We supply wheel drives to a large maker of mobile robots, which asks us for 3 % off the price every year.
For its next robot it needs a 6.5 inch wheel with the motor built into the hub.

1. Volume is 20,000 a year. Aim for a factory cost of 42 euros with leads.
2. Each wheel carries 100 kg, standing and at walking pace, over hard floors and door sills. Punctures are not acceptable.
3. From 24 V it gives 4 N m continuously and 12 N m for pulling away, runs at 560 rpm unloaded, and delivers 250 W for short climbs.
4. The robot's driver supplies 15 A continuously and 35 A at peak. It expects three commutation signals 120 electrical degrees apart, a two-channel position signal of 1024 lines a turn, and a 10k thermistor in the winding. It feeds the sensors with 5 V, 100 mA at most.
5. The robot docks at creeping speed, so the wheel must turn evenly and without backlash. With the power off, one person must be able to push the robot.
6. The wheel is held on one side only, in a split clamp 30 mm long for a 20 mm h7 shaft with one flat 2 mm deep. The chassis closes round the clamp, so all leads must pass inside that 20 mm circle. The axle lies 86 mm above the floor, unloaded, within 2 mm.
7. It may be 130 mm long along the axle, clamped length included, and weigh 3.5 kg.
8. Protection is IP54, at -20 to +40 °C.
9. The position sensor must be replaceable without taking the motor apart.
10. We are a small-motor maker and assemble by hand with simple presses and guides. There is money for one new press tool for sheet steel.

**Design reasoning**

**What the floor and the clamp ask**

One wheel carries 981 N, and the clamp holds it from one side. I put the tyre's middle plane at zero and the clamp's near face 48 mm from it, so the shaft bends with 981 N x 48 mm = 47 N m. A side push of 300 N at the floor, 86 mm below the axle, adds 26 N m.

The leads must pass inside the 20 mm circle. A side groove would cut the clamped surface, so I use a 10 mm central bore. With the flat, the section at the clamp's face keeps a modulus of about 640 mm³, so 73 N m gives 114 MPa. Normalised C45 bar of this thickness yields at about 305 MPa, which leaves a factor of 2.7 for sills.

**Geared or direct**

A small motor with a planetary stage needs fewer magnets, but it brings backlash at the dock, drag when the robot is pushed, and extra length. I choose direct drive: a standing stator on the shaft, with the magnets turning round it. The money saved on gears goes into 30 magnets of 5.7 g each.

The stator is 107 mm across and 27 mm long. At 4 N m the gap shear is 4 / (2π x 0.0535² x 0.027) = 8 kPa, and at 12 N m it is 25 kPa. That is modest for a closed motor without a fan. The air gap is 0.5 mm.

For even running I pair 27 teeth with 30 poles. With equal slots their cogging repeats 270 times a turn; 18 poles on the same teeth would give 54 coarser steps.

Nine turns a tooth put 162 turns between two leads. At about 0.8 T in the gap a core 28 mm long would give 162 x 2 x 0.8 x 0.0535 x 0.028 = 0.39, or roughly 0.4 N m an ampere. The rated current would be 10 A, taken as 11 with losses, and the peak 30 A, taken as 32 with some saturation. Eight turns would run faster but need 32 x 9/8 = 36 A, which the driver cannot give. The price of the ninth is speed: 24 V / 0.4 is 573 rpm in theory and about 550 after losses, 10 too few.

So the core is 1 mm shorter, and the magnets with it, level with its ends. That gives 550 x 28/27 = 570 rpm. The rated current becomes 11 x 28/27 = 11.4 A and the peak 32 x 28/27 = 33 A.

The field changes at only 143 Hz, so 0.5 mm electrical steel will do. The core needs 54 sheets; 0.35 mm would need 77. This choice is for the cost aim. The one press tool makes every sheet. Half-sheared pegs lock each sheet to the next, and once a pack the same punches go right through, which parts one pack from the next. The insulators, slot liners and wedges are polyester, cut on cheap steel-rule dies.

**Filling the middle of the core**

The core's bore is 65 mm. Carrying the sheets in to the shaft would add about 0.62 kg of steel, against about 0.1 kg for a die-cast aluminium carrier. The wheel would then weigh about 3.5 kg and use up the whole allowance. The carrier also leaves room for the far bearing, the soldered joints and the winding's links.

A 6 mm key takes the torque. Over its 6 mm of straight flank, standing 2.5 mm proud, 12 N m presses with about 71 MPa. The press fit only centres the carrier, and a circlip holds it against the shaft's collar.

**Bearings and side loads**

A 6004 sits in the cover and a 6003 in the shell, their middles 40.5 mm apart. The wheel's load divides into 375 N near the clamp and 606 N at the far end. The side push adds 637 N, so the far bearing sees about 1.24 kN against a static rating of some 3.2 kN.

The outer rings turn under the load, so they are pressed in with retaining compound. The inner rings slide, so the stator can be drawn out. The far bearing alone takes side loads: its outer ring lies between the shell's lip and the end cap, its inner ring between a shoulder and a circlip. A wave washer preloads the pair.

**Rotor and tyre**

At 20,000 a year, die-cast A380 suits shell, cover and cap. Seats, spigots and sealing faces are turned; the dies give draft, ribs and screw pockets.

Aluminium carries no flux, so a turned mild steel ring 3 mm thick backs the magnets. It is pressed in 0.09 mm tight. Warm aluminium grows away from steel by about 0.0012 mm a kelvin at this diameter, so a knurled band keeps the ring from turning when the shell is hot. The magnets lie side by side and fill the ring, so they set their own pitch and need a jig only for the first fifteen.

An air tyre can puncture, so the tyre is solid rubber. It is moulded separately, stretched over the shell and pinched by the cover, which avoids bonding. Six lugs on the shell drive it and also take the cover screws. Over its seam it measures 171.6 mm.

**Sensors and wires**

Three Hall latches sit in slot mouths three slots apart, which puts their signals 120 electrical degrees apart. They hang from a curved board over the coil ends, which also carries the thermistor.

For position, a magnetic ring round the shaft would be buried in the motor. I put the encoder chip on the shaft's inner end instead, facing a magnet in the end cap. The cap comes off with three screws. The encoder cable runs in a shaft groove under the carrier and the far bearing, and 50 mm of spare loop lets the board be plugged in the hand. All wires stay on the standing side, so nothing twists.

The three phase leads and the signal cable leave the bore through a bushed slot between near bearing and carrier. A rubber grommet seals the bore. A double-lip seal closes the cover, and O-rings squeezed by 23 % close the faces of cover and cap. As face seals they let the plain spigots go together by hand.

**Building and opening it**

The core is glued to the carrier, lined, wound, wedged and varnished. Shaft and leads follow, then the Hall board. The rotor is lowered over the stator on a guide, against the magnets' pull. Cover, seal, far circlip, encoder and cap finish it. To open the motor, the cap, encoder, circlip and cover screws come off, and a push on the shaft's inner end slides stator and cover out.

**Check against the brief**

- Volume: die casting, moulding and one sheet-steel tool suit it; whether the line can wind 540,000 coils a year is to be tested.
- Cost, 42 euros: not costed; parts and hand work must be priced first. Thick sheets, one lamination tool and an unbonded tyre serve it.
- 100 kg: to be tested. Shaft and bearings hold a steady load by calculation; shell, cover and tyre are not yet proven. The shaft's fatigue at the clamp's edge and the flat's end, with shocks from sills, must still be worked out. Punctures: met, since the tyre is solid. Full load at full speed would heat the solid rubber and is not a continuous duty.
- 4 N m continuous: to be tested for heat. Copper loss is 11.4² x 0.14 ohm = 18 W.
- 12 N m: to be tested with warm magnets, at an estimated 33 A of the 35 A allowed. Magnets 40 K warmer lose about 5 % of their field, and 33 / 0.95 = 35 A leaves nothing over. Any hotter and it misses. Stronger magnets would cost speed, so the buyer must be asked for more peak current; this is open.
- 560 rpm: to be tested. With 54 sheets I estimate 550 x 56/54 = 570 rpm; with 56 it would miss by about 10 rpm. Speed and peak current are estimates, to be measured on a first motor.
- 250 W: to be tested. It needs about 5 N m at 475 rpm, above the continuous torque, so for short climbs only.
- Driver signals: commutation and thermistor are met on paper. The 1024 lines and about 40 mA of the 100 allowed are not shown yet; the encoder chip is still to be chosen.
- Even running and pushing by hand: no backlash; cogging is to be tested, above all from the three slot mouths widened for the sensors.
- Clamp: the flat is 2 mm deep and 38 mm long, for 30. Ground to between 19.971 and 19.98 mm, the shaft is sure to reach h7 only with 4 to 10 µm of nickel, which must be specified. Leads: met, in the 10 mm bore. Axle height: met, 85.8 mm, within 84 to 88.
- Length: met, 117.5 mm of 130. Mass: met, about 3.0 kg of 3.5.
- IP54 and temperature: to be tested. In the cold the aluminium hub shrinks onto the shaft; I estimate 125 MPa at its keyway at -20 °C, which is the spot to watch: A380 yields at about 160 MPa. The keyway's 0.25 mm corners must be calculated before release and, if they fail, the fit made lighter; rounder ones would foul a standard key.
- Sensor replacement: met, with only the cap off. Play in the four fits between magnet and chip can put them 0.12 mm off each other's axis, and tolerances on pocket, cap seats and shaft add 0.04 mm. The chip chosen must allow 0.3 mm; whether the other 0.14 mm covers the bearing's play and the chip's place on its board is to be checked.

design.py (build123d, millimetres) builds the pieces and their assembly, and ends with product, the parts list, where each made piece names the folder of its shop programs. Its other words: bodies: what moves as one, the first standing still; joins: how the copies of a body hold; joints: a tree, each at 0 in the pose drawn; flexible: thin and springy; cables: drawn only; order: each copy with the way it comes from, and how far; show: about six seconds of the product at work; stands: false if it is held, hung or bolted down; mounted: what a wall, door or bench holds; part_of: the larger machine; in_place: wound, tied or threaded where it sits; carries: the load of its use; yearly: how many are made in a year; spec: the ratings, loads, sizes and flows of such a product; drives: what moves each axis; tolerances: datums, sizes and fits that matter, by piece. Part 1 of 2:

FILE: design.py
"""6.5 inch direct-drive hub motor wheel for mobile robots, with Hall sensors and a magnetic encoder."""

from math import cos, radians, sin, sqrt, tan

from build123d import *


# The round pieces lie along their own Z, with Z0 in the tyre's middle plane and the shaft's free end toward -Z.

FLAT_POSE = 42
WHEEL_POSE = 99

# Tyre
TYRE_D = 171
SHOULDER_D = 156
SHOULDER_Z = 23
SIDEWALL_Z = 24
TYRE_RECESS_D = 140.6
TYRE_BORE_D, BEAD_GRIP = 126.4, 0.3  # as moulded: it is stretched over the shell and pinched by the cover
SEAM_W, SEAM_H = 1.2, 0.3
PITCHES = 40
TREAD_RUNOUT = 0.8
OVAL_L, OVAL_W, OVAL_DEPTH = 9, 4.8, 2.4
OVAL_DRAFT = 20  # the recesses' walls lean to leave a mould of four segments
OVALS_Z = (3.8, 11.5)
SIPE_W, SIPE_DEPTH = 2.8, 2.2
NOTCH_W, NOTCH_Z, NOTCH_R = 4, 16.4, 1.2

# Cover
COVER_D = 140
COVER_EDGE_Z = -24.5
FACE_D, FACE_Z = 116, -31.5
CONE_D = 66
NOSE_D, NOSE_Z = 34, -38
RIM_Z = 19  # cover and shell flange grip the tyre at -RIM_Z and +RIM_Z
COVER_WALL = 3
SPIGOT_D, SPIGOT_PLAY, SPIGOT_BORE_D, SPIGOT_Z = 120, 0.02, 113, -14.5
O_RING_CORD, GLAND_W, GLAND_DEPTH = 1.5, 2.1, 1.15  # face seals of cover and cap, squeezed by 23 %
COVER_BOSS_D = 48.6
SEAL_STOP_D, BEARING_STOP_D = 28, 37
RIB_W, RIB_H = 2.5, 1
RIM_POCKET_R, RIM_POCKET_W, RIM_POCKET_ARC, RIM_POCKET_DEPTH = 65.4, 4.8, 44, 4
SCREWS, SCREW_CIRCLE = 6, 130
SCREW_D, SCREW_L, SCREW_HOLE_D = 3, 10, 3.4
POCKET_D, POCKET_Z = 6, -22

# Shaft: 20 h7 over its nickel, with one flat, for a split clamp
SHAFT_D, SHAFT_PLAY = 20, 0.02
TIP_Z, TIP_CHAMFER = -78, 0.8
FLAT_DEPTH, FLAT_END_Z, FLAT_ROOT_R = 2, -40, 1
FLAT_AT = 90
BORE_D = 10
BORE_END_Z = -7
COLLAR_D, COLLAR_Z = 24, (-18, -5)
WIRE_SLOT_W, WIRE_SLOT_Z, WIRE_SLOT_R = 10.4, (-17, -6), 3.5
HUB_FIT = 0.02  # only centres the carrier: the key turns it and a circlip keeps it on
RELIEF, RELIEF_W = 0.2, 1.1  # run-out for the grinding wheel
KEY_W, KEY_L, KEY_Z, KEY_SEAT_DEPTH, KEY_HUB_DEPTH, KEY_HUB_R = 6, 12, 1.5, 3.5, 2.8, 0.25  # DIN 6885 A
GROOVE_W, GROOVE_FLOOR, GROOVE_Z, GROOVE_RAMP_R = 3, 5.5, -2, 10  # way of the encoder cable
CLIP_GROOVE_D, CLIP_GROOVE_W, CLIP_T = 16.2, 1.1, 1  # DIN 471 for 17
HUB_CLIP_GROOVE_D, HUB_CLIP_GROOVE_W, HUB_CLIP_T = 19, 1.3, 1.2  # DIN 471 for 20
END_Z, END_FLAT = 23.5, 7.5

# Bearings (bore, outside, width) and seal. The outer rings turn under the load and are pressed in; the inner rings slide on the shaft.
# The far bearing takes side loads both ways: its outer ring lies between the shell's lip and the cap, its inner ring between a shoulder and a circlip.
NEAR_BEARING, NEAR_Z = (20, 42, 12), -31  # 6004-2RS C3
FAR_BEARING, FAR_Z = (17, 35, 10), 10.5  # 6003-2RS C3
BEARING_FIT = 0.02  # about M6; retaining compound keeps the outer rings from creeping in warm aluminium
SEAL_D, SEAL_W = 32, 5
WASHER_D, WASHER_BORE, WASHER_T, WASHER_WAVES, WASHER_PRESS = 25, 20.3, 0.3, 3, 0.1

SHELL_D = 128
LUG_D = 7
TAP_DRILL, TAP_DEPTH, TAP_DRILL_DEPTH = 2.5, 8.5, 11
FLOOR_Z, FLOOR_T = 23, 3.5
FLANGE_T = 4
SHELL_BOSS_D, SHELL_BOSS_Z, SHELL_LIP_D = 42, 8.5, 31
NECK_D, NECK_Z, NECK_BORE = 44, 33.5, 36
OUTER_DRAFT, INNER_DRAFT = 0.8, 2

CAP_D, CAP_WALL, CAP_BORE, CAP_GAP = 56, 3, 31, 0.1
DOME_D, DOME_TOP_D, DOME_Z = 39, 34, 39.5
CAP_BOSS_D = 10
CAP_SCREWS, CAP_SCREW_CIRCLE, CAP_SCREW_L = 3, 48, 8
CAP_TAP_DEPTH, CAP_DRILL_DEPTH = 6.5, 8.5

POLES = 30
IRON_D, IRON_BORE, IRON_FIT, IRON_CHAMFER = 119, 113, 0.09, 0.4
IRON_KNURL_W = 8  # a knurled band round the middle keeps the ring from turning when the shell is hot
IRON_LIP = 1  # the magnets' end stop
MAGNET_T, MAGNET_ARC, GLUE = 2.5, 11.95, 0.04  # side by side, with a film of glue between them, they fill the ring and so set their own pitch

TEETH = 27
STATOR_D, STATOR_BORE = 107, 65
SHEET_T, SHEETS = 0.5, 54
STACK = SHEET_T * SHEETS
TOOTH_W, SLOT_FLOOR, TOOTH_TOP, SLOT_R = 5, 35.2, 51.5, 0.25
MOUTH_W, HALL_MOUTH_W = 2.2, 4.3
TAB_W, TAB_H, TAB_PLAY = 4, 1.2, 0.08
INTERLOCKS, INTERLOCK_R, INTERLOCK_D, INTERLOCK_H, INTERLOCK_FIT = 9, 35.3, 2, 0.25, 0.02
INSULATOR_T = 0.5
LINER_T, LINER_OVERHANG = 0.2, 1.5
WEDGE_W, WEDGE_T = 6.4, 0.35
WIRE_D, TURNS, WIRE_PITCH, FIRST_TURN = 1.5, 9, 1.55, 37
TAIL_END, TAIL_R, START_TAIL_Z, END_TAIL_Z, CROSSING_LIFT = 31.5, 2.25, 17.4, 19.5, 1.2
SLEEVE_D = 2  # glass braid over every wire between coils and joints
SLOT_PITCH = 360 / TEETH
GROUP_PITCH = 3 * SLOT_PITCH
CORE_END = STACK / 2 + INSULATOR_T
LINER_END = STACK / 2 + LINER_OVERHANG

HUB_D, HUB_END_Z = 36, 7.5
WEB_Z, WEB_T = -0.5, 3.5
CARRIER_WALL, CARRIER_FLANGE_D, CARRIER_FLANGE_T = 3.5, 69, 2
CARRIER_LIP_R = 2.5  # the signal and encoder cables lie over this lip
SPLICE_R, SPLICE_D, SPLICE_HOLE_D, SPLICE_L, SPLICE_Z = 24.5, 5, 5.2, 12, -4
PHASES_AT, STAR_AT, STAR_Z = (140, 180, 220), 120, -7.5
TIES, TIE_R, TIE_HOLE_D, TIE_HOLE_PITCH = 7, 23.5, 2.5, 5.2  # the winding's links are laced down on the web
LINK_WALL_R, LINK_HUB_R = 27.4, 20.5
POST_R, POST_D, POSTS_AT = 31, 6, (-50, -10, 50)
SMALL_SCREW_D, SMALL_SCREW_L = 2.5, 6
SMALL_TAP_DRILL, SMALL_TAP_DEPTH, SMALL_DRILL_DEPTH = 2.05, 5.5, 6.5

HALL_AT, HALL_Z, HALL_T = -140, -20.2, 1.6
HALL_INNER, HALL_OUTER, HALL_ARC, HALL_EAR_D, HALL_HOLE_D = 35, 55, 64, 8, 2.7
SENSOR_R, SENSOR, SENSOR_LEAD_PITCH, SENSOR_HOLE_D = 52.6, (1.5, 4, 3), 1.27, 0.75
HALL_PHASES = "CBA"  # the latches along the board, which lies turned over: on the stator they follow the coil groups as A, B, C
NTC_R, NTC_D, NTC_L, NTC_LEAD_PITCH, NTC_HOLE_D = 47, 2.2, 4, 2, 0.7
SOCKET_R, SOCKET_AT, SOCKET_DEPTH, SOCKET_H, PIN_PITCH = 44.6, 50, 4.2, 3.4, 1.25  # Molex PicoBlade
PLUG_L, PLUG_H, PLUG_GRIP_H, PLUG_OUT = 4, 2.4, 3.2, 1.2
LACING_D, LACING_HOLE_D, LACING_OUT = 0.6, 1.2, 5.5

# Pocket 0.025, cap 0.01, disc 0.035 and pins 0.05 let the magnet run 0.12 off the chip's axis, of the 0.3 that it allows.
DISC_D, DISC_T, DISC_WALL, DISC_SKIRT, DISC_BORE = 26, 1.8, 1.4, 1.6, 17.05
DISC_POST_R, DISC_POST_D, DISC_PILOT_D = 10, 4.6, 1.8
DISC_PIN_R, DISC_PIN_D, DISC_PIN_HOLE_D, DISC_PINS_AT = 11, 1.5, 1.6, (45, 215)
DISC_WINDOW = (8, 4.6)  # passes the plug
ENCODER_Z, ENCODER_T, ENCODER_HOLE_D = 30, 1, 2.5
ENCODER_SOCKET_R = 7.3
TAPPING_D, TAPPING_L = 2.2, 6.5
TARGET_D, TARGET_H, TARGET_POCKET_D, TARGET_Z = 6, 2.5, 6.05, 33.8  # leaves 1 mm between magnet and chip

# Leads
PHASE_D, PHASE_R, PHASE_SPREAD, PHASE_BEND_R = 2.4, 3, 65, 7.5
SIGNAL_D, SIGNAL_R = 4, 2.2
ENCODER_CABLE_D, ENCODER_CABLE_R = 2.4, 6.8
ENCODER_CORE_D, LOOP_R = 0.7, 5
GROMMET_Z, GROMMET_L, GROMMET_OVER, GROMMET_UNDER = -66, 8, 0.4, 0.2
SLOT_BUSH_L, SLOT_BUSH_WALL, SLOT_BUSH_FLANGE, SEAT_PLAY = 6.8, 0.7, 0.8, 0.1

AXLE_HEIGHT = TYRE_D / 2 + SEAM_H
CLIP_Z = FAR_Z + FAR_BEARING[2]
IRON_END = STACK / 2 + IRON_LIP
LINK_Z = WEB_Z + WEB_T + SLEEVE_D / 2
JACKET_END_Z = END_Z + 0.5
TIES_AT = [PHASES_AT[0] + GROUP_PITCH * (k + 1.5) for k in range(TIES)]
UP = (Align.CENTER, Align.CENTER, Align.MIN)
DOWN = (Align.CENTER, Align.CENTER, Align.MAX)
FLIP = Rot(180, 0, 0)


def polar(r, angle):
    return r * cos(radians(angle)), r * sin(radians(angle))


def lean(height, angle):
    """How far a drafted wall moves over its height."""
    return height * tan(radians(angle))


def section(points, plane=Plane.XZ):
    """A closed outline through points (r, z); a third number rounds that corner."""
    with BuildSketch() as outline:
        Polygon(*[p[:2] for p in points], align=None)
        for p in points:
            if len(p) == 3:
                fillet(outline.vertices().sort_by_distance((*p[:2], 0))[0], p[2])
    return plane * outline.sketch


def crown_radius(z):
    """The tread's radius at z, on its arc from shoulder to shoulder."""
    drop = (TYRE_D - SHOULDER_D) / 2
    arc = (SHOULDER_Z**2 + drop**2) / (2 * drop)
    return TYRE_D / 2 - arc + sqrt(arc**2 - z**2)


def shoulder_slot(width, start, corner=0):
    """A slot from start out to the shoulder at its full depth, and over the shoulder, where it runs out."""
    edge, knee, top = SHOULDER_D / 2 - TREAD_RUNOUT, crown_radius(NOTCH_Z + NOTCH_R) - SIPE_DEPTH, TYRE_D / 2 + 1
    with BuildPart() as slot:
        with BuildSketch(Plane.YZ) as plan:
            with Locations((0, start)):
                Rectangle(width, SIDEWALL_Z - start, align=(Align.CENTER, Align.MIN))
            if corner:
                fillet(plan.vertices().group_by(Axis.Y)[0], corner)
        extrude(amount=top)
        with BuildSketch(Plane.XZ):
            with BuildLine():
                floor = ThreePointArc((knee, -NOTCH_Z - NOTCH_R), (TYRE_D / 2 - SIPE_DEPTH, 0), (knee, NOTCH_Z + NOTCH_R))
                Polyline(floor @ 1, (edge, SIDEWALL_Z), (top, SIDEWALL_Z), (top, -SIDEWALL_Z), (edge, -SIDEWALL_Z), floor @ 0)
            make_face()
        extrude(amount=width, both=True, mode=Mode.INTERSECT)
    return slot.part


def tread_recesses():
    """The recesses of one pitch on one side: an H with a sipe over the shoulder, between two short notches."""
    sipe, notch = shoulder_slot(SIPE_W, OVALS_Z[0]), shoulder_slot(NOTCH_W, NOTCH_Z, NOTCH_R)
    taper = 2 * lean(OVAL_DEPTH, OVAL_DRAFT)
    with BuildPart() as recesses:
        for z in OVALS_Z:
            with BuildSketch(Plane.YZ.offset(crown_radius(z) - OVAL_DEPTH)):
                with Locations((0, z)):
                    SlotOverall(OVAL_L - taper, OVAL_W - taper)
            extrude(amount=OVAL_DEPTH + 1.5, taper=-OVAL_DRAFT)
        add(sipe)
        with PolarLocations(0, 2, -180 / PITCHES, 720 / PITCHES):
            add(notch)
    return recesses.part


def tyre_sector():
    """One pitch of the tyre, from the middle of one notch to the next."""
    bore, recess, shoulder, arc = TYRE_BORE_D / 2, TYRE_RECESS_D / 2, SHOULDER_D / 2, 360 / PITCHES
    bead = RIM_Z + BEAD_GRIP
    side = [(shoulder, SHOULDER_Z), (recess + 3, SIDEWALL_Z), (recess, SIDEWALL_Z), (recess, bead), (bore + 1.5, bead), (bore, bead - 1.5)]
    recesses = tread_recesses()
    with BuildPart() as sector:
        with BuildSketch(Plane.XZ.rotated((0, 0, -arc / 2))):
            with BuildLine():
                ThreePointArc((shoulder, -SHOULDER_Z), (TYRE_D / 2, 0), (shoulder, SHOULDER_Z))
                Polyline(*side, *[(r, -z) for r, z in reversed(side)])
            make_face()
            with Locations((TYRE_D / 2, 0)):
                Rectangle(2 * SEAM_H, SEAM_W)
        revolve(axis=Axis.Z, revolution_arc=arc)
        add([recesses, FLIP * recesses], mode=Mode.SUBTRACT)
    return sector.part


def make_tyre():
    sector = tyre_sector()
    with BuildPart() as tyre:
        with PolarLocations(0, PITCHES):
            add(sector)
        # the shell's lugs drive the tyre through these flutes
        with PolarLocations(SCREW_CIRCLE / 2, SCREWS):
            Cylinder(LUG_D / 2, 2 * SIDEWALL_Z, mode=Mode.SUBTRACT)
    return tyre.part


def cover_outside():
    return [(NOSE_D / 2, NOSE_Z), (CONE_D / 2, FACE_Z), (FACE_D / 2, FACE_Z), (COVER_D / 2, COVER_EDGE_Z)]


def cover_inside():
    """The cored side, from the spigot's end in to the bearing boss's end."""
    inner, boss_end = FACE_Z + COVER_WALL, NEAR_Z + NEAR_BEARING[2]
    return [(SPIGOT_BORE_D / 2, SPIGOT_Z), (SPIGOT_BORE_D / 2 - lean(SPIGOT_Z - inner, INNER_DRAFT), inner, 1.5), (CONE_D / 2, inner),
            (COVER_BOSS_D / 2 + lean(boss_end - FACE_Z, INNER_DRAFT), FACE_Z + 0.7, 1), (COVER_BOSS_D / 2, boss_end, 1.5)]


def cover_spigot():
    """The turned spigot, from the flange to its end."""
    r = (SPIGOT_D - SPIGOT_PLAY) / 2
    return [(r, -RIM_Z), (r, SPIGOT_Z - 0.4), (r - 0.4, SPIGOT_Z)]


def cover_bores():
    """Bearing seat, stop and seal seat, from the boss's end to the nose."""
    seat, boss_end, seal_floor = (NEAR_BEARING[1] - BEARING_FIT) / 2, NEAR_Z + NEAR_BEARING[2], NOSE_Z + SEAL_W
    return [(seat + 0.5, boss_end), (seat, boss_end - 0.5), (seat, NEAR_Z), (BEARING_STOP_D / 2, NEAR_Z), (BEARING_STOP_D / 2 - 0.3, NEAR_Z - 0.5),
            (SEAL_STOP_D / 2, NEAR_Z - 0.5), (SEAL_STOP_D / 2, seal_floor), (SEAL_D / 2, seal_floor), (SEAL_D / 2, NOSE_Z + 0.3),
            (SEAL_D / 2 + 0.3, NOSE_Z)]


def cover_body(outline):
    """The cover with all that the die forms: ribs, rim pockets and screw pockets."""
    half = section(outline)
    rib_top = FACE_Z + COVER_WALL + RIB_H
    with BuildPart() as cover:
        revolve(half, Axis.Z)
        rib = section([(-RIB_W / 2 + 0.3, rib_top), (RIB_W / 2 - 0.3, rib_top), (RIB_W / 2, FACE_Z + 0.5), (-RIB_W / 2, FACE_Z + 0.5)],
                      Plane.YZ.offset(COVER_BOSS_D / 2 - 1))
        extrude([Rot(0, 0, 360 / SCREWS * k) * rib.face() for k in range(SCREWS)], amount=(SPIGOT_BORE_D - COVER_BOSS_D) / 2 + 1.5)
        with BuildSketch(Plane.XY.offset(-RIM_Z - RIM_POCKET_DEPTH)):
            with BuildLine(mode=Mode.PRIVATE):
                arc = CenterArc((0, 0), RIM_POCKET_R, (360 / SCREWS - RIM_POCKET_ARC) / 2, RIM_POCKET_ARC)
            with PolarLocations(0, SCREWS):
                SlotArc(arc, RIM_POCKET_W - 0.6)
        extrude(amount=RIM_POCKET_DEPTH + 1, dir=(0, 0, 1), taper=-4, mode=Mode.SUBTRACT)
        fillet(cover.edges(Select.LAST).group_by(Axis.Z)[0], 0.8)
        with Locations((0, 0, POCKET_Z)), PolarLocations(SCREW_CIRCLE / 2, SCREWS):
            Cone(POCKET_D / 2 + lean(10, INNER_DRAFT), POCKET_D / 2, 10, align=DOWN, mode=Mode.SUBTRACT)
    return cover.part


def make_cover():
    body = cover_body([*cover_outside(), (COVER_D / 2, -RIM_Z - 0.4), (COVER_D / 2 - 0.4, -RIM_Z), *cover_spigot(), *cover_inside(), *cover_bores()])
    with BuildPart() as cover:
        add(body)
        with Locations((0, 0, -RIM_Z)), PolarLocations(SCREW_CIRCLE / 2, SCREWS):
            Hole(SCREW_HOLE_D / 2, POCKET_D)
    return cover.part


def gland(bore, face, way):
    """The O-ring's recess at the mouth of a bore, from the face inward; way is 1 or -1 along Z."""
    r, floor = bore / 2, face + way * GLAND_DEPTH
    return [(r + GLAND_W, face), (r + GLAND_W, floor), (r + 0.3, floor), (r, floor + way * 0.3)]


def shell_outside(stock=0):
    """The far side, from the flange's edge to the top of the neck."""
    face = FLOOR_Z + FLOOR_T
    return [(COVER_D / 2, RIM_Z + FLANGE_T), (SHELL_D / 2 - 4, face), (NECK_D / 2 + lean(NECK_Z - face, INNER_DRAFT), face, 1.5),
            (NECK_D / 2 - lean(stock, INNER_DRAFT), NECK_Z + stock)]


def shell_floor():
    """The cored inside, from the bearing boss's end to the foot of the wall."""
    return [(SHELL_BOSS_D / 2, SHELL_BOSS_Z, 1.5), (SHELL_BOSS_D / 2 + lean(FLOOR_Z - SHELL_BOSS_Z, INNER_DRAFT), FLOOR_Z, 1.5),
            (IRON_D / 2 - 1 - lean(FLOOR_Z - IRON_END, INNER_DRAFT), FLOOR_Z, 1)]


def shell_bores():
    """Seat of the cap, bearing seat and lip, from the top of the neck to the boss's end."""
    seat = (FAR_BEARING[1] - BEARING_FIT) / 2
    return [*gland(NECK_BORE, NECK_Z, -1), (NECK_BORE / 2, CLIP_Z + 1), (seat, CLIP_Z), (seat, FAR_Z), (SHELL_LIP_D / 2, FAR_Z),
            (SHELL_LIP_D / 2, SHELL_BOSS_Z)]


def shell_mouth():
    """Seat of the back iron and of the cover's spigot, from the shoulder to the rim."""
    return [(IRON_D / 2 - 1, IRON_END), (IRON_D / 2, IRON_END), (IRON_D / 2, -STACK / 2 + 0.5), (SPIGOT_D / 2, -STACK / 2 - 0.2),
            *reversed(gland(SPIGOT_D, -RIM_Z, 1))]


def shell_body(outline, stock=0):
    """The cup with its six lugs, which take the cover's screws and key the tyre, and three on the neck for the cap's."""
    half, height, neck_height = section(outline), 2 * RIM_Z + stock + 1, NECK_Z + stock - FLOOR_Z - 1
    with BuildPart() as shell:
        revolve(half, Axis.Z)
        with Locations((0, 0, -RIM_Z - stock)), PolarLocations(SCREW_CIRCLE / 2, SCREWS):
            Cone(LUG_D / 2 - lean(stock, OUTER_DRAFT), LUG_D / 2 + lean(height - stock, OUTER_DRAFT), height, align=UP)
        with Locations((0, 0, NECK_Z + stock)), PolarLocations(CAP_SCREW_CIRCLE / 2, CAP_SCREWS):
            Cone(LUG_D / 2 + lean(neck_height - stock, INNER_DRAFT), LUG_D / 2 - lean(stock, INNER_DRAFT), neck_height, align=DOWN)
    return shell.part


def make_shell():
    wall = [(SHELL_D / 2, -RIM_Z), (SHELL_D / 2 + lean(2 * RIM_Z, OUTER_DRAFT), RIM_Z, 0.8), (COVER_D / 2, RIM_Z)]
    body = shell_body([*wall, *shell_outside(), *shell_bores(), *shell_floor(), *shell_mouth()])
    with BuildPart() as shell:
        add(body)
        # the O-ring's recess runs on through the lugs
        with Locations((0, 0, -RIM_Z)):
            Cylinder(SPIGOT_D / 2 + GLAND_W, GLAND_DEPTH, align=UP, mode=Mode.SUBTRACT)
        with Locations((0, 0, -RIM_Z)), PolarLocations(SCREW_CIRCLE / 2, SCREWS):
            Cylinder(SCREW_D / 2, TAP_DEPTH, align=UP, mode=Mode.SUBTRACT)
            Cylinder(TAP_DRILL / 2, TAP_DRILL_DEPTH, align=UP, mode=Mode.SUBTRACT)
        with Locations((0, 0, NECK_Z)), PolarLocations(CAP_SCREW_CIRCLE / 2, CAP_SCREWS):
            Cylinder(SCREW_D / 2, CAP_TAP_DEPTH, align=DOWN, mode=Mode.SUBTRACT)
            Cylinder(TAP_DRILL / 2, CAP_DRILL_DEPTH, align=DOWN, mode=Mode.SUBTRACT)
    return shell.part


def cap_outside():
    """The dome, from the axis to its foot on the flange."""
    return [(0, DOME_Z), (DOME_TOP_D / 2, DOME_Z, 3), (DOME_D / 2, NECK_Z + CAP_WALL, 1.5)]


def cap_spigot():
    """The turned spigot, from the flange to its nose, which stops the far bearing's outer ring."""
    r, nose = (NECK_BORE - SPIGOT_PLAY) / 2, CLIP_Z + CAP_GAP
    return [(r, NECK_Z), (r, nose + 1.5), (r - 0.8, nose)]


def cap_inside(stock=0):
    """The cored inside, from the nose to the end of the magnet's boss."""
    nose, ceiling = CLIP_Z + CAP_GAP, DOME_Z - CAP_WALL
    return [(CAP_BORE / 2 + lean(stock, INNER_DRAFT), nose - stock), (CAP_BORE / 2 - lean(ceiling - nose, INNER_DRAFT), ceiling, 1.5),
            (CAP_BOSS_D / 2 + 0.3, ceiling, 1), (CAP_BOSS_D / 2, TARGET_Z + 0.2, 0.5)]


def cap_pocket():
    """The encoder magnet's pocket, bored in one chucking with the spigot, from its mouth to its floor."""
    r, mouth = TARGET_POCKET_D / 2, TARGET_Z + 0.2
    return [(r + 0.3, mouth), (r, mouth + 0.3), (r, TARGET_Z + TARGET_H)]


def make_encoder_cap():
    half = section([*cap_outside(), (CAP_D / 2 - 0.5, NECK_Z + CAP_WALL), (CAP_D / 2, NECK_Z + CAP_WALL - 0.5), (CAP_D / 2, NECK_Z), *cap_spigot(),
                    *cap_inside(), *cap_pocket(), (0, TARGET_Z + TARGET_H)])
    with BuildPart() as cap:
        revolve(half, Axis.Z)
        with Locations((0, 0, NECK_Z + CAP_WALL)), PolarLocations(CAP_SCREW_CIRCLE / 2, CAP_SCREWS):
            Hole(SCREW_HOLE_D / 2, CAP_WALL)
    return cap.part


def make_back_iron():
    outer, inner, near, c = (IRON_D + IRON_FIT) / 2, IRON_BORE / 2, -STACK / 2, IRON_CHAMFER
    half = section([(outer - c, near), (outer, near + c), (outer, IRON_END - c), (outer - c, IRON_END), (inner - IRON_LIP, IRON_END),
                    (inner - IRON_LIP, STACK / 2), (inner, STACK / 2), (inner, near + c), (inner + c, near)])
    with BuildPart() as ring:
        revolve(half, Axis.Z)
    return ring.part


def make_magnet():
    back = IRON_BORE / 2 - GLUE
    half = section([(back, -STACK / 2), (back, STACK / 2), (IRON_BORE / 2 - MAGNET_T, STACK / 2), (IRON_BORE / 2 - MAGNET_T, -STACK / 2)])
    with BuildPart() as magnet:
        revolve(half, Axis.Z, MAGNET_ARC)
        chamfer(magnet.edges().filter_by(GeomType.CIRCLE), 0.3)
    return magnet.part


def shaft_seats():
    """Radii of the ground seats: clamp and near bearing, carrier, far bearing."""
    return (SHAFT_D - SHAFT_PLAY) / 2, (SHAFT_D + HUB_FIT) / 2, (FAR_BEARING[0] - SHAFT_PLAY) / 2


def shaft_outline():
    """The turned outside, from the tip to the inner end."""
    (near, hub, far), collar, (front, back) = shaft_seats(), COLLAR_D / 2, COLLAR_Z
    return [(near - TIP_CHAMFER, TIP_Z), (near, TIP_Z + TIP_CHAMFER), (near, front - RELIEF_W), (near - RELIEF, front - RELIEF_W),
            (near - RELIEF, front), (collar, front),
            (collar, back), (hub - RELIEF, back), (hub - RELIEF, back + RELIEF_W), (hub, back + RELIEF_W), (hub, HUB_END_Z), (HUB_CLIP_GROOVE_D / 2, HUB_END_Z),
            (HUB_CLIP_GROOVE_D / 2, HUB_END_Z + HUB_CLIP_GROOVE_W), (hub, HUB_END_Z + HUB_CLIP_GROOVE_W), (hub, FAR_Z - 0.4), (hub - 0.4, FAR_Z),
            (far - RELIEF, FAR_Z), (far - RELIEF, FAR_Z + RELIEF_W), (far, FAR_Z + RELIEF_W), (far, CLIP_Z), (CLIP_GROOVE_D / 2, CLIP_Z),
            (CLIP_GROOVE_D / 2, CLIP_Z + CLIP_GROOVE_W), (far, CLIP_Z + CLIP_GROOVE_W), (far, END_Z - 0.4), (far - 0.4, END_Z)]


def make_shaft():
    half = section([*shaft_outline(), (0, END_Z), (0, BORE_END_Z + lean(BORE_D / 2, 31)), (BORE_D / 2, BORE_END_Z), (BORE_D / 2, TIP_Z + 0.3),
                    (BORE_D / 2 + 0.3, TIP_Z)])
    flat_side = Plane.XZ.rotated((0, 0, FLAT_AT))
    top, floor = COLLAR_D, SHAFT_D / 2 - FLAT_DEPTH
    flat = section([(floor, TIP_Z), (floor, FLAT_END_Z, FLAT_ROOT_R), (top, FLAT_END_Z), (top, TIP_Z)], flat_side)
    groove = section([(GROOVE_FLOOR, END_Z), (GROOVE_FLOOR, GROOVE_Z - GROOVE_RAMP_R, GROOVE_RAMP_R), (top, GROOVE_Z - GROOVE_RAMP_R), (top, END_Z)],
                     flat_side)
    with BuildPart() as shaft:
        revolve(half, Axis.Z)
        extrude(flat, amount=SHAFT_D, both=True, mode=Mode.SUBTRACT)
        extrude(groove, amount=GROOVE_W / 2, both=True, mode=Mode.SUBTRACT)
        # the phase leads leave the bore on one side of this slot and the signal cable on the other
        with BuildSketch(Plane.YZ):
            with Locations((0, sum(WIRE_SLOT_Z) / 2)):
                RectangleRounded(WIRE_SLOT_W, WIRE_SLOT_Z[1] - WIRE_SLOT_Z[0], WIRE_SLOT_R)
        extrude(amount=COLLAR_D, both=True, mode=Mode.SUBTRACT)
        with BuildSketch(Plane.YZ.offset(SHAFT_D / 2 - KEY_SEAT_DEPTH)):
            with Locations((0, KEY_Z)):
                SlotOverall(KEY_L, KEY_W, rotation=90)
        extrude(amount=KEY_W, mode=Mode.SUBTRACT)
        # a small flat clocks the encoder disc
        with Locations((END_FLAT, 0, CLIP_Z + CLIP_GROOVE_W / 2)):
            Box(KEY_W, SHAFT_D, KEY_W, align=(Align.MIN, Align.CENTER, Align.MIN), mode=Mode.SUBTRACT)
        with Locations((0, 0, END_Z)):
            Cylinder(SMALL_SCREW_D / 2, SMALL_TAP_DEPTH, align=DOWN, mode=Mode.SUBTRACT)
            Cylinder(SMALL_TAP_DRILL / 2, SMALL_DRILL_DEPTH, align=DOWN, mode=Mode.SUBTRACT)
    return shaft.part


def make_key():
    with BuildPart() as key:
        with BuildSketch(Plane.YZ):
            SlotOverall(KEY_L, KEY_W, rotation=90)
        extrude(amount=KEY_W)
    return key.part


def carrier_faces():
    """The cored faces on the cover's side and on the far side, each from the hub out to the rim."""
    hub, rim, front, back = HUB_D / 2, STATOR_BORE / 2 - CARRIER_WALL, -CORE_END - CARRIER_FLANGE_T, WEB_Z + WEB_T
    near = [(hub, COLLAR_Z[1]), (hub + 0.3, WEB_Z, 1), (rim - lean(WEB_Z - front, INNER_DRAFT), WEB_Z, 1), (rim, front, CARRIER_LIP_R)]
    far = [(hub, HUB_END_Z), (hub + 0.3, back, 1), (rim - lean(CORE_END - back, INNER_DRAFT), back, 1), (rim, CORE_END, 1)]
    return near, far


def posts():
    return [polar(POST_R, HALL_AT - at) for at in POSTS_AT]


def carrier_body(outline):
    """The carrier with all that the die forms: board posts, and holes for the joints and the lacings."""
    half = section(outline)
    with BuildPart() as carrier:
        with Locations((0, 0, HALL_Z)), Locations(*posts()):
            Cone(POST_D / 2, POST_D / 2 + lean(WEB_Z + 1 - HALL_Z, INNER_DRAFT), WEB_Z + 1 - HALL_Z, align=UP)
        with BuildSketch(Plane.XY.offset(-CORE_END - 1)):
            Circle(STATOR_D / 2)
            Circle(POST_R, mode=Mode.SUBTRACT)
        extrude(amount=STACK, mode=Mode.SUBTRACT)
        revolve(half, Axis.Z)
        with BuildSketch(Plane.XY.offset(WEB_Z - 1)):
            with Locations(*[polar(SPLICE_R, at) for at in (*PHASES_AT, STAR_AT)]):
                Circle(SPLICE_HOLE_D / 2)
            with PolarLocations(TIE_R, TIES, TIES_AT[0], TIES * GROUP_PITCH), GridLocations(TIE_HOLE_PITCH, 0, 2, 1):
                Circle(TIE_HOLE_D / 2 - 0.1)
        extrude(amount=WEB_T + 2, dir=(0, 0, 1), taper=-3, mode=Mode.SUBTRACT)
    return carrier.part


def make_carrier():
    near, far = carrier_faces()
    seat, bore, flange = STATOR_BORE / 2 - GLUE, SHAFT_D / 2, CARRIER_FLANGE_D / 2
    body = carrier_body([(bore, COLLAR_Z[1] + 0.6), (bore + 0.6, COLLAR_Z[1]), *near, (flange, -CORE_END - CARRIER_FLANGE_T), (flange, -CORE_END),
                         (seat, -CORE_END),
                         (seat, CORE_END - 0.5), (seat - 0.5, CORE_END), *reversed(far), (bore, HUB_END_Z)])
    with BuildPart() as carrier:
        add(body)
        with BuildSketch():
            RectangleRounded(bore + KEY_HUB_DEPTH, KEY_W, KEY_HUB_R, align=(Align.MIN, Align.CENTER))
        extrude(amount=STACK / 2, both=True, mode=Mode.SUBTRACT)
        # a milled groove with parallel flanks takes the core's tab
        with Locations((seat - TAB_H - 0.2, 0)):
            Box(TAB_W, TAB_W + TAB_PLAY, 2 * STACK, align=(Align.MIN, Align.CENTER, Align.CENTER), mode=Mode.SUBTRACT)
        with Locations((0, 0, HALL_Z)), Locations(*posts()):
            Cylinder(SMALL_SCREW_D / 2, SMALL_TAP_DEPTH, align=UP, mode=Mode.SUBTRACT)
            Cylinder(SMALL_TAP_DRILL / 2, SMALL_DRILL_DEPTH, align=UP, mode=Mode.SUBTRACT)
    return carrier.part


def slot_corners(inset=0):
    """With the slot along +X: where its flanks would meet, with the radius of its round floor, and the head of one flank."""
    a, flank = radians(SLOT_PITCH / 2), TOOTH_W / 2 + inset
    floor_r = ((SLOT_FLOOR + inset) * sin(a) - flank) / (1 - sin(a))
    return (flank / sin(a), 0, floor_r), (TOOTH_TOP * cos(a) + flank * sin(a), TOOTH_TOP * sin(a) - flank * cos(a))


def slot_outline(mouth):
    floor, head = slot_corners()
    side = [(*head, SLOT_R), (head[0], mouth / 2), (STATOR_D / 2 + 0.3, mouth / 2)]
    return [floor, *side, *[(p[0], -p[1], *p[2:]) for p in reversed(side)]]


def in_slot(k, points):
    """The points of slot 0, turned to slot k."""
    return [(*tuple(Vector(*p[:2]).rotate(Axis.Z, k * SLOT_PITCH))[:2], *p[2:]) for p in points]


def slot_mouth(k):
    """Three slots, three apart, open wider for the Hall sensors."""
    return HALL_MOUTH_W if k in (0, 3, TEETH - 3) else MOUTH_W


def core_bore():
    with BuildSketch() as bore:
        Circle(STATOR_BORE / 2)
        with PolarLocations(STATOR_BORE / 2, 1, -HALL_AT):
            Rectangle(2 * TAB_H, TAB_W, mode=Mode.SUBTRACT)
    return bore.sketch


def interlocks():
    """At the root of every third tooth."""
    return [polar(INTERLOCK_R, 360 / INTERLOCKS * (k + 0.5)) for k in range(INTERLOCKS)]


def core_sheet():
    slots = [section(in_slot(k, slot_outline(slot_mouth(k))), Plane.XY) for k in range(TEETH)]
    bore = core_bore()
    with BuildPart() as sheet:
        with BuildSketch():
            Circle(STATOR_D / 2)
            add([bore, *slots], mode=Mode.SUBTRACT)
        extrude(amount=SHEET_T)
    return sheet.part


def make_lamination():
    """The die presses each sheet's half-sheared pegs into the pits of the one before, so that the core leaves it as one pack."""
    plain = core_sheet()
    with BuildPart() as sheet:
        add(plain)
        with Locations(*interlocks()):
            Cylinder((INTERLOCK_D + INTERLOCK_FIT) / 2, SHEET_T + INTERLOCK_H, align=UP)
            Cylinder(INTERLOCK_D / 2, INTERLOCK_H, align=UP, mode=Mode.SUBTRACT)
    return sheet.part


def make_end_lamination():
    """Pierced where the others have pegs, it parts one pack from the next."""
    plain = core_sheet()
    with BuildPart() as sheet:
        add(plain)
        with Locations(*interlocks()):
            Hole(INTERLOCK_D / 2)
    return sheet.part


def insulator_outline():
    """A comb with the core's teeth, less their tips."""
    floor, head = slot_corners()
    return [p for k in range(TEETH) for p in in_slot(k, [(head[0], -head[1]), floor, head])]


def make_end_insulator():
    comb = section(insulator_outline(), Plane.XY) - core_bore()
    with BuildPart() as insulator:
        extrude(comb, amount=INSULATOR_T, dir=(0, 0, 1))
    return insulator.part


def liner_line():
    """Middle of the film, with the slot's floor at X0: the end of one leg, the corner of the fold, and the fold's radius."""
    (corner, _, radius), head = slot_corners(LINER_T / 2)
    return Vector(head[0] - SLOT_FLOOR, head[1]) - Vector(polar(SLOT_R, SLOT_PITCH / 2)), Vector(corner - SLOT_FLOOR, 0), radius


def make_slot_liner():
    end, corner, radius = liner_line()
    with BuildPart() as liner:
        with BuildSketch():
            with BuildLine(mode=Mode.PRIVATE) as film:
                FilletPolyline((end.X, -end.Y), corner, end, radius=radius)
            trace(film.line, LINER_T)
        extrude(amount=LINER_END, both=True)
    return liner.part


def make_slot_wedge():
    """Pushed in after winding, between the liner's legs: it covers the undersides of the tooth tips, at X0, and shuts the slot's mouth."""
    with BuildPart() as wedge:
        Box(WEDGE_T, WEDGE_W, 2 * LINER_END, align=(Align.MAX, Align.CENTER, Align.CENTER))
    return wedge.part


def conductor(tooth, k, z, u=None):
    """A point on the k-th straight length of wire from a tooth's root; the lengths lie on its two flanks in turn."""
    beside = (TOOTH_W + WIRE_D + 0.1) / 2 + LINER_T
    return Vector(u or FIRST_TURN + k * WIRE_PITCH / 2, beside if k % 2 else -beside, z).rotate(Axis.Z, tooth * SLOT_PITCH)


def coil_path():
    """One wire round three teeth: out along the first, back along the second in the other sense, and out along the third."""
    last, end = 2 * TURNS - 1, LINER_END - 0.4
    lengths = [(tooth, k if tooth else last - k) for tooth in (-1, 0, 1) for k in range(last + 1)]
    with BuildLine() as path:
        here = conductor(-1, 0, -end)
        FilletPolyline(conductor(-1, 0, START_TAIL_Z, TAIL_END), conductor(-1, 0, START_TAIL_Z), here, radius=TAIL_R)
        for i, (this, following) in enumerate(zip(lengths, lengths[1:])):
            way = Vector(0, 0, 1 if i % 2 else -1)
            over, down = conductor(*following, way.Z * end), conductor(*following, -way.Z * end)
            if this[0] == following[0]:
                ThreePointArc(here, (here + over) / 2 + way * (over - here).length / 2, over)
                if following != lengths[-1]:
                    Line(over, down)
            else:
                lift = way * (TOOTH_W / 2 + WIRE_D / 2 + CROSSING_LIFT + 0.3)
                FilletPolyline(here, here + lift, over + lift, down, radius=TOOTH_W / 2 + WIRE_D / 2)
            here = down
        FilletPolyline(over, conductor(1, last, END_TAIL_Z), conductor(1, last, END_TAIL_Z, TAIL_END), radius=TAIL_R)
    return path.wire()


def make_coil_group():
    path, start = coil_path(), conductor(-1, 0, START_TAIL_Z, TAIL_END)
    with BuildPart() as coils:
        with BuildSketch(Plane(start, z_dir=(*polar(1, -SLOT_PITCH), 0))):
            Circle(WIRE_D / 2)
        sweep(path=path)
    return coils.part


def make_sleeved_joint():
    """The wires are stripped of their enamel, tinned, laid side by side in the ferrule and soldered; the sleeve is drawn over it."""
    with BuildPart() as joint:
        Cylinder(SPLICE_D / 2, SPLICE_L, align=UP)
        fillet(joint.edges().filter_by(GeomType.CIRCLE), 0.6)
    return joint.part


def hall_outline():
    with BuildSketch() as outline:
        Circle(HALL_OUTER)
        Circle(HALL_INNER, mode=Mode.SUBTRACT)
        Polygon((0, 0), *[polar(2 * HALL_OUTER, k * HALL_ARC) for k in (-1, 0, 1)], align=None, mode=Mode.INTERSECT)
        with Locations(*[Rot(0, 0, at) * Pos(POST_R + HALL_EAR_D / 2, 0) for at in POSTS_AT]):
            SlotCenterToCenter(HALL_EAR_D, HALL_EAR_D)
        fillet(outline.vertices().filter_by(lambda v: Vector(v).length > HALL_INNER - 0.1), 1)
    return outline.sketch


def make_hall_board():
    outline = hall_outline()
    with BuildPart() as board:
        extrude(outline, amount=HALL_T)
        with Locations(*[polar(POST_R, at) for at in POSTS_AT]):
            Hole(HALL_HOLE_D / 2)
        with PolarLocations(SENSOR_R, 3, -GROUP_PITCH, 3 * GROUP_PITCH), GridLocations(0, SENSOR_LEAD_PITCH, 1, 3):
            Hole(SENSOR_HOLE_D / 2)
        with PolarLocations(NTC_R, 1, SLOT_PITCH), GridLocations(NTC_LEAD_PITCH, 0, 2, 1):
            Hole(NTC_HOLE_D / 2)
        for place, cable_d in LACINGS:
            with Locations(place), GridLocations(cable_d + LACING_D, 0, 2, 1):
                Hole(LACING_HOLE_D / 2)
    return board.part


def make_hall_sensor():
    """Flat TO-92, hanging on its leads from the board's underside at Z0 into a slot's mouth."""
    drop = -HALL_Z - STACK / 2
    with BuildPart() as sensor:
        with Locations((0, 0, -drop)):
            Box(*SENSOR, align=DOWN)
            with GridLocations(0, SENSOR_LEAD_PITCH, 1, 3):
                Cylinder(SENSOR_HOLE_D / 2 - 0.1, drop + HALL_T + 0.6, align=UP)
    return sensor.part


def make_thermistor():
    """A bead between two coils, hanging on its leads from the board's underside at Z0."""
    drop = -HALL_Z - STACK / 2
    with BuildPart() as bead:
        with BuildSketch(Plane.XY.offset(-drop)):
            SlotOverall(NTC_L, NTC_D)
        extrude(amount=-NTC_L)
        with Locations((0, 0, -drop)), GridLocations(NTC_LEAD_PITCH, 0, 2, 1):
            Cylinder(NTC_HOLE_D / 2 - 0.1, drop + HALL_T + 0.6, align=UP)
    return bead.part


def socket(ways):
    """A shrouded header with its mouth at Z0, open toward +Z, and a rib that keys the plug."""
    with BuildPart() as header:
        Box(PIN_PITCH * (ways - 1) + 3, SOCKET_H, SOCKET_DEPTH, align=DOWN)
        Box(PIN_PITCH * (ways - 1) + 2, PLUG_H, PLUG_L - PLUG_OUT, align=DOWN, mode=Mode.SUBTRACT)
        with Locations((PIN_PITCH * (ways - 1) / 2 + 1, PLUG_H / 2, 0)):
            Box(1, 1, PLUG_L - PLUG_OUT, align=DOWN)
    return header.part


def plug(ways):
    with BuildPart() as housing:
        with Locations((0, 0, PLUG_OUT)):
            Box(PIN_PITCH * (ways - 1) + 2, PLUG_H, PLUG_L, align=DOWN)
        with Locations((PIN_PITCH * (ways - 1) / 2 + 1, PLUG_H / 2, PLUG_OUT)):
            Box(1, 1, PLUG_L, align=DOWN, mode=Mode.SUBTRACT)
        Box(PIN_PITCH * (ways - 1) + 3, PLUG_GRIP_H, PLUG_OUT, align=UP)
    return housing.part


def lacing(cable_d):
    """A loop of cord over a cable on the Hall board, down through two holes and across the underside at Z0."""
    half, under, over = (cable_d + LACING_D) / 2, -LACING_D / 2, HALL_T + max(cable_d, SOCKET_H) / 2
    with BuildPart() as loop:
        with BuildLine(Plane.XZ) as path:
            FilletPolyline((-half, over), (-half, under), (half, under), (half, over), radius=LACING_D)
            ThreePointArc((half, over), (0, over + half), (-half, over))
        with BuildSketch(Plane.XY.offset(over)):
            with Locations((half, 0)):
                Circle(LACING_D / 2)
        sweep(path=path.wire())
    return loop.part


def make_signal_lacing():
    return lacing(SIGNAL_D)


def make_encoder_lacing():
    return lacing(ENCODER_CABLE_D)


def make_link_lacing():
    """A loop of cord over two sleeved wires on the carrier's web at Z0, down through two holes and across its other face."""
    half, under, over = SLEEVE_D + LACING_D / 2, -WEB_T - LACING_D / 2, SLEEVE_D + LACING_D / 2
    with BuildPart() as loop:
        with BuildLine(Plane.XZ) as path:
            FilletPolyline((half, 0), (half, over), (-half, over), (-half, under), (half, under), (half, -1), radius=(SLEEVE_D + LACING_D) / 2)
            Line((half, -1), (half, 0))
        with BuildSketch():
            with Locations((half, 0)):
                Circle(LACING_D / 2)
        sweep(path=path.wire())
    return loop.part


def make_signal_socket():
    return socket(9)


def make_signal_plug():
    return plug(9)


def make_link_socket():
    return socket(4)


def make_encoder_plug():
    return plug(4)


def disc_pins():
    return [polar(DISC_PIN_R, at) for at in DISC_PINS_AT]


def make_encoder_disc():
    """Sits on the shaft's end face at Z0, on a D-shaped pilot. Its wall shuts in the lead's spare loop and bears the board, which two pins centre."""
    r, pilot, top = DISC_D / 2, DISC_BORE / 2, ENCODER_Z - END_Z
    half = section([(0, -DISC_SKIRT), (pilot + 1.5, -DISC_SKIRT), (pilot + 1.6, 0, 0.5), (r, 0), (r - 0.1, top), (r - DISC_WALL, top),
                    (r - DISC_WALL - 0.1, DISC_T, 0.6), (0, DISC_T)])
    with BuildPart() as disc:
        revolve(half, Axis.Z)
        with GridLocations(2 * DISC_POST_R, 0, 2, 1):
            Cone(DISC_POST_D / 2 + 0.1, DISC_POST_D / 2, top, align=UP)
            Cone(DISC_POST_D / 2, DISC_POST_D / 2 + 0.1, DISC_SKIRT, align=DOWN)
        with Locations(*disc_pins()):
            Cone(DISC_PIN_D - 0.1, DISC_PIN_D - 0.2, top, align=UP)
            Cylinder(DISC_PIN_D / 2, top + ENCODER_T + 0.4, align=UP)
        chamfer(disc.edges().group_by(Axis.Z)[-1], 0.3)
        with BuildSketch():
            Circle(pilot)
            with Locations((END_FLAT + SEAT_PLAY, 0)):
                Rectangle(DISC_D, DISC_D, align=(Align.MIN, Align.CENTER), mode=Mode.SUBTRACT)
        extrude(amount=-DISC_SKIRT, mode=Mode.SUBTRACT)
        with BuildSketch():
            with Locations((0, ENCODER_CABLE_R)):
                RectangleRounded(*DISC_WINDOW, 0.6)
            Circle(HALL_HOLE_D / 2 + 0.1)
        extrude(amount=DISC_T, mode=Mode.SUBTRACT)
        with Locations((0, 0, top)), GridLocations(2 * DISC_POST_R, 0, 2, 1):
            Cone(DISC_PILOT_D / 2 - 0.06, DISC_PILOT_D / 2, TAPPING_L - ENCODER_T + 0.6, align=DOWN, mode=Mode.SUBTRACT)
    return disc.part


def make_encoder_board():
    with BuildPart() as board:
        Cylinder(DISC_D / 2, ENCODER_T, align=UP)
        with GridLocations(2 * DISC_POST_R, 0, 2, 1):
            Hole(ENCODER_HOLE_D / 2)
        with Locations(*disc_pins()):
            Hole(DISC_PIN_HOLE_D / 2)
    return board.part


def make_encoder_magnet():
    with BuildPart() as magnet:
        Cylinder(TARGET_D / 2, TARGET_H, align=UP)
        chamfer(magnet.edges().filter_by(GeomType.CIRCLE), 0.2)
    return magnet.part


def make_grommet():
    """Seals the bore and grips the four leads, squeezed by a sixth of its section."""
    with BuildPart() as grommet:
        Cylinder((BORE_D + GROMMET_OVER) / 2, GROMMET_L, align=UP)
        chamfer(grommet.edges().sort_by(Axis.Z)[-1], 0.4)
        with Locations((SIGNAL_R, 0)):
            Hole((SIGNAL_D - GROMMET_UNDER) / 2)
        with PolarLocations(PHASE_R, 3, 180 - PHASE_SPREAD, 3 * PHASE_SPREAD):
            Hole((PHASE_D - GROMMET_UNDER) / 2)
    return grommet.part


def slot_bush_outline(inset, z):
    """The wire slot's outline, drawn in all round, at a height along the bush."""
    with BuildSketch(Plane.XY.offset(z)) as outline:
        RectangleRounded(WIRE_SLOT_W - 2 * inset, WIRE_SLOT_Z[1] - WIRE_SLOT_Z[0] - 2 * inset, WIRE_SLOT_R - inset)
    return outline.sketch


def make_slot_bush():
    """Keeps the leads off the steel edges of the wire slot; its flange lies on the shaft's collar at Z0."""
    taper, bore = lean(SLOT_BUSH_L, 0.6), SEAT_PLAY + SLOT_BUSH_WALL
    flange = slot_bush_outline(-SLOT_BUSH_WALL, 0)
    outside = [slot_bush_outline(SEAT_PLAY, 0), slot_bush_outline(SEAT_PLAY + taper, -SLOT_BUSH_L)]
    inside = [slot_bush_outline(bore, SLOT_BUSH_FLANGE), slot_bush_outline(bore + 1.1 * taper, -SLOT_BUSH_L)]
    with BuildPart() as bush:
        extrude(flange, amount=SLOT_BUSH_FLANGE)
        loft(outside, ruled=True)
        loft(inside, ruled=True, mode=Mode.SUBTRACT)
        ends = bush.faces().filter_by(Plane.XY).sort_by(Axis.Z)
        fillet([*ends[0].inner_wires().edges(), *ends[-1].inner_wires().edges()], 0.3)
    return bush.part


def ball_row(bore, outside, width, play=0):
    """Section of the ring that the balls sweep."""
    with BuildSketch(Plane.XZ) as row:
        with Locations(((bore + outside) / 4, width / 2)):
            Circle(0.145 * (outside - bore) + play)
    return row.sketch


def inner_ring(bore, outside, width):
    land = bore / 2 + 0.16 * (outside - bore)
    half = section([(bore / 2, 0, 0.5), (land, 0), (land, width), (bore / 2, width, 0.5)]) - ball_row(bore, outside, width, 0.02)
    with BuildPart() as ring:
        revolve(half, Axis.Z)
    return ring.part


def outer_ring(bore, outside, width):
    lip, land = bore / 2 + 0.16 * (outside - bore) + 0.05, outside / 2 - 0.16 * (outside - bore)
    half = section([(lip, 0.3), (land, 0.3), (land, 0), (outside / 2, 0, 0.5), (outside / 2, width, 0.5), (land, width), (land, width - 0.3),
                    (lip, width - 0.3)]) + ball_row(bore, outside, width)
    with BuildPart() as ring:
        revolve(half, Axis.Z)
    return ring.part


def make_near_inner_ring():
    return inner_ring(*NEAR_BEARING)


def make_near_outer_ring():
    return outer_ring(*NEAR_BEARING)


def make_far_inner_ring():
    return inner_ring(*FAR_BEARING)


def make_far_outer_ring():
    return outer_ring(*FAR_BEARING)

def make_wave_washer():
    gap = COLLAR_Z[0] - NEAR_Z - NEAR_BEARING[2]
    swing = (gap - WASHER_T) / 2 + WASHER_PRESS
    waves = [[(*polar(d / 2, a), (gap - WASHER_T) / 2 + swing * cos(radians(WASHER_WAVES * a))) for a in range(0, 360, 10)]
             for d in (WASHER_BORE, WASHER_D)]
    face = Face.make_surface_from_curves(*[Edge.make_spline([Vector(p) for p in wave], periodic=True, parameters=list(range(37))) for wave in waves])
    with BuildPart() as washer:
        extrude(face, amount=WASHER_T, dir=(0, 0, 1))
    return washer.part


def circlip(groove_d, thickness):
    r = groove_d / 2
    with BuildPart() as clip:
        with BuildSketch():
            with Locations((-0.5, 0)):
                Circle(r + 1.8)
            with Locations((r + 1.6, 0)):
                RectangleRounded(3.8, 10.4, 1.5)
            Circle(r, mode=Mode.SUBTRACT)
            Rectangle(2 * r, GROOVE_W + 0.4, align=(Align.MIN, Align.CENTER), mode=Mode.SUBTRACT)
            with Locations((r + 1.6, 0)), GridLocations(0, 7, 1, 2):
                Circle(0.85, mode=Mode.SUBTRACT)
        extrude(amount=thickness)
    return clip.part


def make_circlip():
    return circlip(CLIP_GROOVE_D, CLIP_T)


def make_hub_circlip():
    return circlip(HUB_CLIP_GROOVE_D, HUB_CLIP_T)


def make_shaft_seal():
    """Type TC: a rubber-covered case with a ringed face at Z0, a dust lip and a sprung main lip."""
    r, lip = SEAL_D / 2 + 0.1, SHAFT_D / 2 - 0.15
    half = section([(lip, 0.2), (11, 0), (11.2, 0.4), (11.8, 0.4), (12, 0), (12.4, 0), (12.6, 0.3), (14.3, 0.3), (14.5, 0), (r - 0.4, 0), (r, 0.5),
                    (r, SEAL_W - 0.5), (r - 0.4, SEAL_W),
                    (14.6, SEAL_W), (14.6, 1.7), (12.2, 1.7), (12.2, 4.5), (10.8, 4.5), (lip, 3.5), (10.9, 1.4)])
    with BuildPart() as seal:
        revolve(half, Axis.Z)
    return seal.part


def o_ring(spigot_d):
    """As it lies, lightly stretched round the root of a spigot."""
    with BuildPart() as ring:
        Torus((spigot_d + O_RING_CORD) / 2, O_RING_CORD / 2)
    return ring.part


def make_o_ring():
    return o_ring(SPIGOT_D)


def make_cap_o_ring():
    return o_ring(NECK_BORE)


def socket_screw(length):
    with BuildPart() as screw:
        Cylinder(2.75, SCREW_D, align=UP)
        chamfer(screw.edges().sort_by(Axis.Z)[-1], 0.3)
        Cylinder(SCREW_D / 2, length, align=DOWN)
        chamfer(screw.edges().sort_by(Axis.Z)[0], 0.35)
        with BuildSketch(Plane.XY.offset(SCREW_D)):
            RegularPolygon(1.25, 6, major_radius=False)
        extrude(amount=-1.65, mode=Mode.SUBTRACT)
    return screw.part


def make_cover_screw():
    return socket_screw(SCREW_L)


def make_cap_screw():
    return socket_screw(CAP_SCREW_L)


def pan_screw(d, length, head_d, head_h, point):
    half = section([(0, -length), (d / 2 - point[0], -length), (d / 2, point[1] - length), (d / 2, 0), (head_d / 2, 0),
                    (head_d / 2, head_h, 0.55 * head_h), (0, head_h)])
    with BuildPart() as screw:
        revolve(half, Axis.Z)
        with BuildSketch(Plane.XY.offset(head_h)):
            Rectangle(d, 0.5)
            Rectangle(0.5, d)
        extrude(amount=-head_h / 2, mode=Mode.SUBTRACT)
    return screw.part


def make_small_screw():
    return pan_screw(SMALL_SCREW_D, SMALL_SCREW_L, 5, 2.1, (0.3, 0.3))


def make_tapping_screw():
    return pan_screw(TAPPING_D, TAPPING_L, 4.2, 1.8, (0.9, 1.8))


# Places
AXLE = Location(Plane((0, 0, AXLE_HEIGHT), x_dir=(0, 0, 1), z_dir=(1, 0, 0)))
ROTOR = AXLE * Rot(0, 0, WHEEL_POSE)
STATOR = AXLE * Rot(0, 0, FLAT_POSE - FLAT_AT)
CORE = STATOR * Rot(0, 0, HALL_AT)
HALL = CORE * Pos(0, 0, HALL_Z) * FLIP
SIGNAL_PORT = Rot(0, 0, -SOCKET_AT) * Pos(SOCKET_R, -SOCKET_DEPTH / 2, HALL_T + SOCKET_H / 2) * Rot(90, 0, 0)
LINK_PORT = Rot(0, 0, SOCKET_AT) * Pos(SOCKET_R, SOCKET_DEPTH / 2, HALL_T + SOCKET_H / 2) * Rot(0, 0, 180) * Rot(90, 0, 0)
LACINGS = [(Rot(0, 0, side * SOCKET_AT) * Pos(SOCKET_R, side * (SOCKET_DEPTH / 2 + LACING_OUT)), cable_d)
           for side, cable_d in ((-1, SIGNAL_D), (1, ENCODER_CABLE_D))]
SLOT_MOUTHS = [STATOR * Rot(0, 0, turn) * Pos(COLLAR_D / 2, 0, sum(WIRE_SLOT_Z) / 2) * Location(Plane.YZ) for turn in (0, 180)]
ENCODER_PORT = Pos(0, SOCKET_DEPTH / 2 - ENCODER_SOCKET_R, ENCODER_Z - SOCKET_H / 2) * Rot(-90, 0, 0)
GROUPS = [STATOR * Rot(0, 0, PHASES_AT[0] + GROUP_PITCH * (g + 0.5)) for g in range(TEETH // 3)]

if __name__ == "__main__":
    lamination, insulator, liner, coils, joint = make_lamination(), make_end_insulator(), make_slot_liner(), make_coil_group(), make_sleeved_joint()
    sensor, magnet, encoder_plug, link_socket = make_hall_sensor(), make_magnet(), make_encoder_plug(), make_link_socket()
    wedge, link_lacing, cap_screw = make_slot_wedge(), make_link_lacing(), make_cap_screw()
    cover_screw, small_screw, tapping_screw, slot_bush = make_cover_screw(), make_small_screw(), make_tapping_screw(), make_slot_bush()
    assembly = Compound(children=[
        STATOR * make_shaft(),  # Shaft-1
        STATOR * Pos(SHAFT_D / 2 - KEY_SEAT_DEPTH, 0, KEY_Z) * make_key(),  # Key-1
        *[place * slot_bush for place in SLOT_MOUTHS],  # Slot bush
        STATOR * make_carrier(),  # Stator carrier-1
        STATOR * Pos(0, 0, HUB_END_Z) * Rot(0, 0, FLAT_AT) * make_hub_circlip(),  # Hub circlip-1
        *[CORE * Pos(0, 0, SHEET_T * k - STACK / 2) * lamination for k in range(SHEETS - 1)],  # Stator lamination
        CORE * Pos(0, 0, STACK / 2 - SHEET_T) * make_end_lamination(),  # Stator end lamination-1
        *[CORE * Pos(0, 0, z) * insulator for z in (-CORE_END, STACK / 2)],  # End insulator
        *[CORE * Rot(0, 0, SLOT_PITCH * k) * Pos(SLOT_FLOOR, 0) * liner for k in range(TEETH)],  # Slot liner
        *[place * coils for place in GROUPS],  # Stator coil group
        *[CORE * Rot(0, 0, SLOT_PITCH * k) * Pos(slot_corners()[1][0], 0) * wedge for k in range(TEETH)],  # Slot wedge
        *[STATOR * Pos(*polar(SPLICE_R, at), SPLICE_Z) * joint for at in PHASES_AT],  # Sleeved joint
        STATOR * Pos(*polar(SPLICE_R, STAR_AT), STAR_Z) * joint,  # Sleeved joint-4
        *[STATOR * Rot(0, 0, at) * Pos(TIE_R, 0, WEB_Z + WEB_T) * link_lacing for at in TIES_AT],  # Link lacing
        STATOR * Pos(0, 0, GROMMET_Z) * make_grommet(),  # Cable grommet-1
        HALL * make_hall_board(),  # Hall board-1
        *[HALL * Rot(0, 0, GROUP_PITCH * k) * Pos(SENSOR_R, 0) * sensor for k in (-1, 0, 1)],  # Hall sensor
        HALL * Rot(0, 0, SLOT_PITCH) * Pos(NTC_R, 0) * make_thermistor(),  # Thermistor-1
        HALL * SIGNAL_PORT * make_signal_socket(),  # Signal socket-1
        HALL * SIGNAL_PORT * make_signal_plug(),  # Signal plug-1
        HALL * LINK_PORT * link_socket,  # Link socket-1
        HALL * LINK_PORT * encoder_plug,  # Encoder plug-1
        HALL * LACINGS[0][0] * make_signal_lacing(),  # Signal lacing-1
        HALL * LACINGS[1][0] * make_encoder_lacing(),  # Encoder lacing-1
        *[HALL * Pos(*polar(POST_R, at), HALL_T) * small_screw for at in POSTS_AT],  # Small screw with thread lock
        STATOR * Pos(0, 0, FAR_Z) * make_far_inner_ring(),  # Far bearing inner ring-1
        STATOR * Pos(0, 0, CLIP_Z) * Rot(0, 0, FLAT_AT) * make_circlip(),  # Circlip-1
        STATOR * Pos(0, 0, END_Z) * make_encoder_disc(),  # Encoder disc-1
        STATOR * Pos(0, 0, END_Z + DISC_T) * small_screw,  # Small screw with thread lock-4
        STATOR * Pos(0, 0, ENCODER_Z) * make_encoder_board(),  # Encoder board-1
        STATOR * ENCODER_PORT * link_socket,  # Link socket-2
        STATOR * ENCODER_PORT * encoder_plug,  # Encoder plug-2
        *[STATOR * Pos(side * DISC_POST_R, 0, ENCODER_Z + ENCODER_T) * tapping_screw for side in (-1, 1)],  # Encoder screw
        STATOR * Pos(0, 0, NEAR_Z + NEAR_BEARING[2]) * make_wave_washer(),  # Wave washer-1
        STATOR * Pos(0, 0, NEAR_Z) * make_near_inner_ring(),  # Near bearing inner ring-1
        ROTOR * make_shell(),  # Rotor shell-1
        ROTOR * make_back_iron(),  # Rotor back iron-1
        *[ROTOR * Rot(0, 0, 360 / POLES * k) * magnet for k in range(POLES)],  # Rotor magnet
        ROTOR * Pos(0, 0, FAR_Z) * make_far_outer_ring(),  # Far bearing outer ring-1
        ROTOR * make_encoder_cap(),  # Encoder cap-1
